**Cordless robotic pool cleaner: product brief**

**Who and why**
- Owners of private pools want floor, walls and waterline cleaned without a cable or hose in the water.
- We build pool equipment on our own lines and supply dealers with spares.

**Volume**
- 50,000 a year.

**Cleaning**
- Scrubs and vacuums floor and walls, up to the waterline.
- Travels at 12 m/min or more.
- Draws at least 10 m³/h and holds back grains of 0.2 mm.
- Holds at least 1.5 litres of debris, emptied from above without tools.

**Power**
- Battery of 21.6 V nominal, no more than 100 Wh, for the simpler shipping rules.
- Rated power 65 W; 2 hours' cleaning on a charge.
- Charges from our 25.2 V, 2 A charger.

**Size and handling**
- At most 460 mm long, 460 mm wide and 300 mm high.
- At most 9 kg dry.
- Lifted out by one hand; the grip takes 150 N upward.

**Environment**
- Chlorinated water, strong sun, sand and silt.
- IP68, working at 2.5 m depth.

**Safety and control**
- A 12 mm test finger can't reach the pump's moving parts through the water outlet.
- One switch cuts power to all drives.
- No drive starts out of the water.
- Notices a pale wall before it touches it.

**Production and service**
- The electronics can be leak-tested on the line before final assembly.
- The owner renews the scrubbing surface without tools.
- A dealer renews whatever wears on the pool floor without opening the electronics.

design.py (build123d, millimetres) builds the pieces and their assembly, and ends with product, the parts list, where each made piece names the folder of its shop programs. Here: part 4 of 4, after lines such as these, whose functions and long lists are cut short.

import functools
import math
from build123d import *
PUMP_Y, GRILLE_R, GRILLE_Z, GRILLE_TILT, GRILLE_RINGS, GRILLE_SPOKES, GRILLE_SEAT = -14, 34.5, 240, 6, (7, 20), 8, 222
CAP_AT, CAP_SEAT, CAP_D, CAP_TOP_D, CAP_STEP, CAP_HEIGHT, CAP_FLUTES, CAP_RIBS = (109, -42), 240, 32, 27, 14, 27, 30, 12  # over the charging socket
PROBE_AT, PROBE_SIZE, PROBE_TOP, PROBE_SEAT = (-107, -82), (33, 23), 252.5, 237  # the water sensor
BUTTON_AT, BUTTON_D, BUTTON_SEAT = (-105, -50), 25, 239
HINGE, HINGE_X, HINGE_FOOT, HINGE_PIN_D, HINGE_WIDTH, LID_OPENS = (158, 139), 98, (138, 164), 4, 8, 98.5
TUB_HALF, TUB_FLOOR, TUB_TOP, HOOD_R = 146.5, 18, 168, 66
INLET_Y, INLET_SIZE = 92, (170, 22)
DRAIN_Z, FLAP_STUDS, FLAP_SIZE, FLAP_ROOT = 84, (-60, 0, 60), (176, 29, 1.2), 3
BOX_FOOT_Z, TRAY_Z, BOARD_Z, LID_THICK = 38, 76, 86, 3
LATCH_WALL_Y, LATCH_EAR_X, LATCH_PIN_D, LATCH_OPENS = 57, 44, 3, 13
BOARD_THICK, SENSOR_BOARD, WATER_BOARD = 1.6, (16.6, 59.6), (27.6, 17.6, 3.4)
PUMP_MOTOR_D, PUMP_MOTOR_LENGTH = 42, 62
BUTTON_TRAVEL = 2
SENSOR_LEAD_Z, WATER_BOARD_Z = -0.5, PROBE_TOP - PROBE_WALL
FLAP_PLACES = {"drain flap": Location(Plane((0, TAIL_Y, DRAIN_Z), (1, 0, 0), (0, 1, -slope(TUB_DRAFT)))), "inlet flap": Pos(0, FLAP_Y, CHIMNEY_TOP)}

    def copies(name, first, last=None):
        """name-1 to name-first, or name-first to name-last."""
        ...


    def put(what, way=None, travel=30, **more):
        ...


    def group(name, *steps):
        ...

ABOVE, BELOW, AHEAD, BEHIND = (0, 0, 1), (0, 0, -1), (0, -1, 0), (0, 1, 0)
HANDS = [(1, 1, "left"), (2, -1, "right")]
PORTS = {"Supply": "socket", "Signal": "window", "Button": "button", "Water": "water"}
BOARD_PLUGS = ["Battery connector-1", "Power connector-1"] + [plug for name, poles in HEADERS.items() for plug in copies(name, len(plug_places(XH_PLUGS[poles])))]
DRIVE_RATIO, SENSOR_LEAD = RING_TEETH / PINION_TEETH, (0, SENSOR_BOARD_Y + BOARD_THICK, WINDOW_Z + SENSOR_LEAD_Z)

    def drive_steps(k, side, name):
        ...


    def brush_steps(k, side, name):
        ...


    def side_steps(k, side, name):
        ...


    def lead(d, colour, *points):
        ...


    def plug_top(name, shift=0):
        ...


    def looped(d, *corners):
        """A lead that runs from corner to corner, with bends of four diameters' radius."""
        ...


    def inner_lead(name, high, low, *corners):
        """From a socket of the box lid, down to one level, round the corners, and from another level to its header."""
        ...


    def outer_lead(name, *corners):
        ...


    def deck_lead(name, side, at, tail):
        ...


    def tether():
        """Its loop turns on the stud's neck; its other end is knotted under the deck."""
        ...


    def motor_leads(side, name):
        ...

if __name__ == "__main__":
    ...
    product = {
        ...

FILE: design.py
        "limbs": [{"name": name, "of": f"Flap-{k}", "box": [[-FLAP_SIZE[0] / 2 - 1, FLAP_ROOT, -0.1], [FLAP_SIZE[0] / 2 + 1, FLAP_SIZE[1], FLAP_SIZE[2] + 0.1]],
                   "at": list((place * Pos(0, FLAP_ROOT, FLAP_SIZE[2] / 2)).position), "axis": [1, 0, 0], "range": [0, 60]} for k, (name, place) in enumerate(FLAP_PLACES.items(), 1)],
        "rolls": {"along": list(AHEAD), "wheels": [[f"{name} wheel", f"Wheel-{2 * k - 1}"] for k, _, name in HANDS]},
        # Tracks: 180 rpm at 21.6 V and 150 at 18 V, pulsed down to 113; / 4.09 = 27.6 rpm at the wheel, 14 m/min. 0.9 N m x 4.09 x 0.9 = 3.3, and twice that at the 2 A limit
        # Impeller: 43 mm lead; at 2500 rpm it takes 0.1 N m and gives 11.5 m3/h against 4.5 kPa; its bridge gives 2.5 A at most
        "drives": [*[{"joint": f"{name} wheel", "by": [f"Gearhead-{k}", f"Gearhead shaft-{k}"], "rated": 3.3, "peak": 6.6, "speed": 166} for k, _, name in HANDS],
                   {"joint": "impeller", "by": ["Pump motor-1", "Pump rotor-1"], "rated": 0.12, "peak": 0.15, "speed": 16000}],
        # PACK   21.6 V (18 to 25.2), 3.9 A rated and 6.6 A at most, 10 A fuse: battery pack with its protection and thermistor, on J1
        # VBAT   PACK through a transistor that only the latching power button on J8 turns on: off, it cuts all drives and the pack gives nothing
        # CHG    25.2 V, 2 A: charging socket on J5, through a fuse, a diode and a switch to PACK; the switch stays open outside 0 to 45 C
        # +3V3   0.5 A: step-down converter from VBAT or CHG, for processor and radio, gyroscope, sensors and the charge light
        # Drive motors, 1 A rated and limited to 2 A: one DRV8870 each, on J3 and J4, two wires; a shunt tells the processor of a stall
        # Pump motor, 1.9 A: DRV8313 three-phase bridge on J2, three cores, commutated from its back EMF
        # Water sensor on J6: no drive starts in air. Window (infrared pair and lamp) on J7
        # There are no brakes, and no lead crosses a joint
        "cables": [
            lead(4, "red", ((108, -2, TRAY_Z - 3), ABOVE), ((108, 0, 100), ABOVE), ((87, 3, 120), (-1, 0, 0)), (plug_top("battery"), BELOW)),
            *[cable for _, side, name in HANDS for cable in motor_leads(side, name)],
            # service loops: the box lid is held 90 above the box while these five are plugged in
            looped(4, (-PUMP_MOTOR_D / 2, PUMP_Y, 128), (-56, PUMP_Y, 128), (-56, 19, 128), (14, 19, 126), (*plug_top("pump")[:2], 124), plug_top("pump")),
            inner_lead("socket", 128, 128, (28, 0, 128), (28, -25, 128)),
            inner_lead("button", 128, 114, (-96, -33, 128), (-27, -33, 120), (-27, -4, 116)),
            inner_lead("window", 128, 118, (94, -80, 128), (94, -55, 134), (94, -10, 118), (62, -10, 118)),
            inner_lead("water", 128, 114, (-106, -80, 128), (-106, -55, 134), (-106, -12, 114), (-84, 6, 114)),
            # slack for the top, held 120 above its place
            deck_lead("socket", 1, CAP_AT, CAP_SEAT - 15),
            deck_lead("button", -1, BUTTON_AT, BUTTON_SEAT - 18),
            outer_lead("window", (30, -110, 201), (72, -110, 201), (72, -110, SENSOR_LEAD[2]), (0, -110, SENSOR_LEAD[2]), SENSOR_LEAD),
            outer_lead("water", (-30, -110, 201), (-30, -110, 165), (PROBE_AT[0], -110, 165), (PROBE_AT[0], -110, 216), (*PROBE_AT, 216), (*PROBE_AT, WATER_BOARD_Z - BOARD_THICK)),
            tether(),
        ],
        "order": [
            put("Chassis-1"), put("Flap-1", BEHIND), put("Blade-1", BELOW), put("Blade strip-1", BELOW), put(copies("Blade screw", 3), BELOW), put("Inlet seal-1", ABOVE, 160),
            *[step for hand in HANDS for step in drive_steps(*hand)],
            group("board", put("Main board-1"), put(BOARD_PLUGS, ABOVE)),
            group("tray", put("Board tray-1"), put(copies("Battery pad", 2), BELOW)),
            group("pump", put("Pump head-1"), *[put(seal, BELOW) for seal in copies("Pump seal", 2)], put(["Pump motor-1", "Pump rotor-1"], BELOW, 60), put(copies("Pump screw", 3), BELOW, 80),
                  put("Head O-ring-1", BELOW, 80)),
            group("box lid", put("Box lid-1"), put([*[f"{kind} socket-1" for kind in PORTS], "Test valve-1"], ABOVE), put(copies("Port nut", 5), BELOW), put("@pump", ABOVE, 80)),
            group("duct", put("Duct-1"), put("Duct seal-1", ABOVE)),
            group("sealed box", put("Motor box-1"), put("Battery-1", ABOVE, 110), put("@tray", ABOVE, 90), put(copies("Tray screw", 4), ABOVE, 90), put("@board", ABOVE, 80),
                  put(copies("Board screw", 4), ABOVE, 80), *[step for k, side, name in HANDS for step in (put(f"@{name} drive", (side, 0, 0), 130), put(copies("Carrier screw", 3 * k - 2, 3 * k), (side, 0, 0), 50))],
                  put("Box gasket-1", ABOVE), put("@box lid", ABOVE, 90), put(copies("Box screw", 12), ABOVE, 60), put("Impeller-1", ABOVE), put("Impeller screw-1", ABOVE),
                  put("@duct", ABOVE, 70), put(copies("Duct screw", 3), ABOVE, 70), put(copies("Float", 2), ABOVE, 80), put(copies("Float washer", 2), ABOVE, 60), put(copies("Float screw", 2), ABOVE, 70)),
            put("@sealed box", ABOVE, 150), put(copies("Box foot screw", 4), BELOW, 50),
            *[step for k, side, name in HANDS for step in (put(f"{name.title()} frame-1", (side, 0, 0)), put(copies("Frame screw", 4 * k - 3, 4 * k), (side, 0, 0), 50), put(f"Brush bush-{k}", (side, 0, 0), 50))],
            *[step for hand in HANDS for step in brush_steps(*hand)],
            # the axle gets its first screw on the bench, and a key in that holds it against the second
            group("axle", put("Brush axle-1"), put("Gear washer-3", (1, 0, 0)), put("Gear screw-3", (1, 0, 0))),
            put("Brush spacer-1", AHEAD, 80), put("@axle", (1, 0, 0), 360), put("Gear washer-4", (-1, 0, 0), 50), put("Gear screw-4", (-1, 0, 0), 50),
            group("basket cover", put("Cover mesh-1"), put("Basket cover-1", ABOVE)),
            group("basket", put([*copies("Side mesh", 2), *copies("End mesh", 2)]), put("Basket-1", BELOW, 140), put("Flap-2", ABOVE, 110), put("@basket cover", ABOVE)),
            put("@basket", ABOVE, 200),
            group("cap", put("Charging cap-1"), put("Cap stud-1", ABOVE)),
            group("water sensor", put("Water sensor-1"), put("Water board-1", BELOW), put("Water potting-1", in_place="poured")),
            group("deck", put("Deck-1"), put("@water sensor", ABOVE), put(["Charging socket-1", "Start button-1", "Button plunger-1"], ABOVE, 40), put(["Socket nut-1", "Button nut-1"], BELOW, 40),
                  put("Cap O-ring-1", in_place="opened"), put("@cap", ABOVE), put("Grille-1", ABOVE),
                  put("Handle pocket-1", BELOW, 60), put("Grip insert-1", BELOW, 60), put(copies("Handle screw", 4), BELOW, 60)),
            group("lid", put("Filter lid-1"), put("Latch spring-1", AHEAD), put("Latch-1", AHEAD, 40), *[put(f"Latch pin-{k}", (side, 0, 0), 20) for k, side, _ in HANDS]),
            *[group(f"{name} arm", put(f"Hinge arm-{k}"), put(f"Hinge pin-{k}", (side, 0, 0))) for k, side, name in HANDS],
            group("sensor", put("Sensor housing-1"), put("Sensor window-1", AHEAD), put("Sensor board-1", BEHIND), put("Sensor potting-1", in_place="poured")),
            group("top", put("Shell-1"), put("@sensor", BEHIND, 60), put("@lid", ABOVE, 100),
                  put("@left arm", BELOW, 60), put("@right arm", BELOW, 60), put(copies("Arm screw", 4), BELOW, 60), put(copies("Pin keeper", 2), BELOW), put(copies("Keeper screw", 4), BELOW),
                  put("@deck", ABOVE, 70), put(copies("Deck screw", 6), BELOW, 130)),
            # the top is held 120 above its place while the four plugs on its leads are screwed tight in the open
            put([f"{kind} plug-1" for kind in PORTS], ABOVE), put("@top", ABOVE, 120),
            *[step for hand in HANDS for step in side_steps(*hand)],
        ],
        "show": [{"move": {"button": BUTTON_TRAVEL}, "seconds": 0.3}, {"move": {"impeller": 720, "inlet flap": 50}, "seconds": 0.6}, {"move": {"roll": 300, "impeller": 4320}, "seconds": 3, "steady": True},
                 {"move": {"button": 0, "inlet flap": 0, "latch": LATCH_OPENS}, "seconds": 0.6}, {"move": {"lid": LID_OPENS}, "seconds": 1}, {"move": {"basket": 150}, "seconds": 1}],
        "spec": {"grams": 7800, "volts": 21.6, "watts": 65, "ip": 68, "run_hours": 2, "loads": [{"on": "Deck-1", "newtons": 150, "way": list(ABOVE), "at": [0, -85, 258]}],
                 "flows": [{"of": "water", "bar": 0.05, "in": [0, INLET_Y, TUB_FLOOR + 4], "out": [13, PUMP_Y + 5, GRILLE_SEAT + 4], "open": {"inlet flap": 60}, "bore": 8}]},
    }
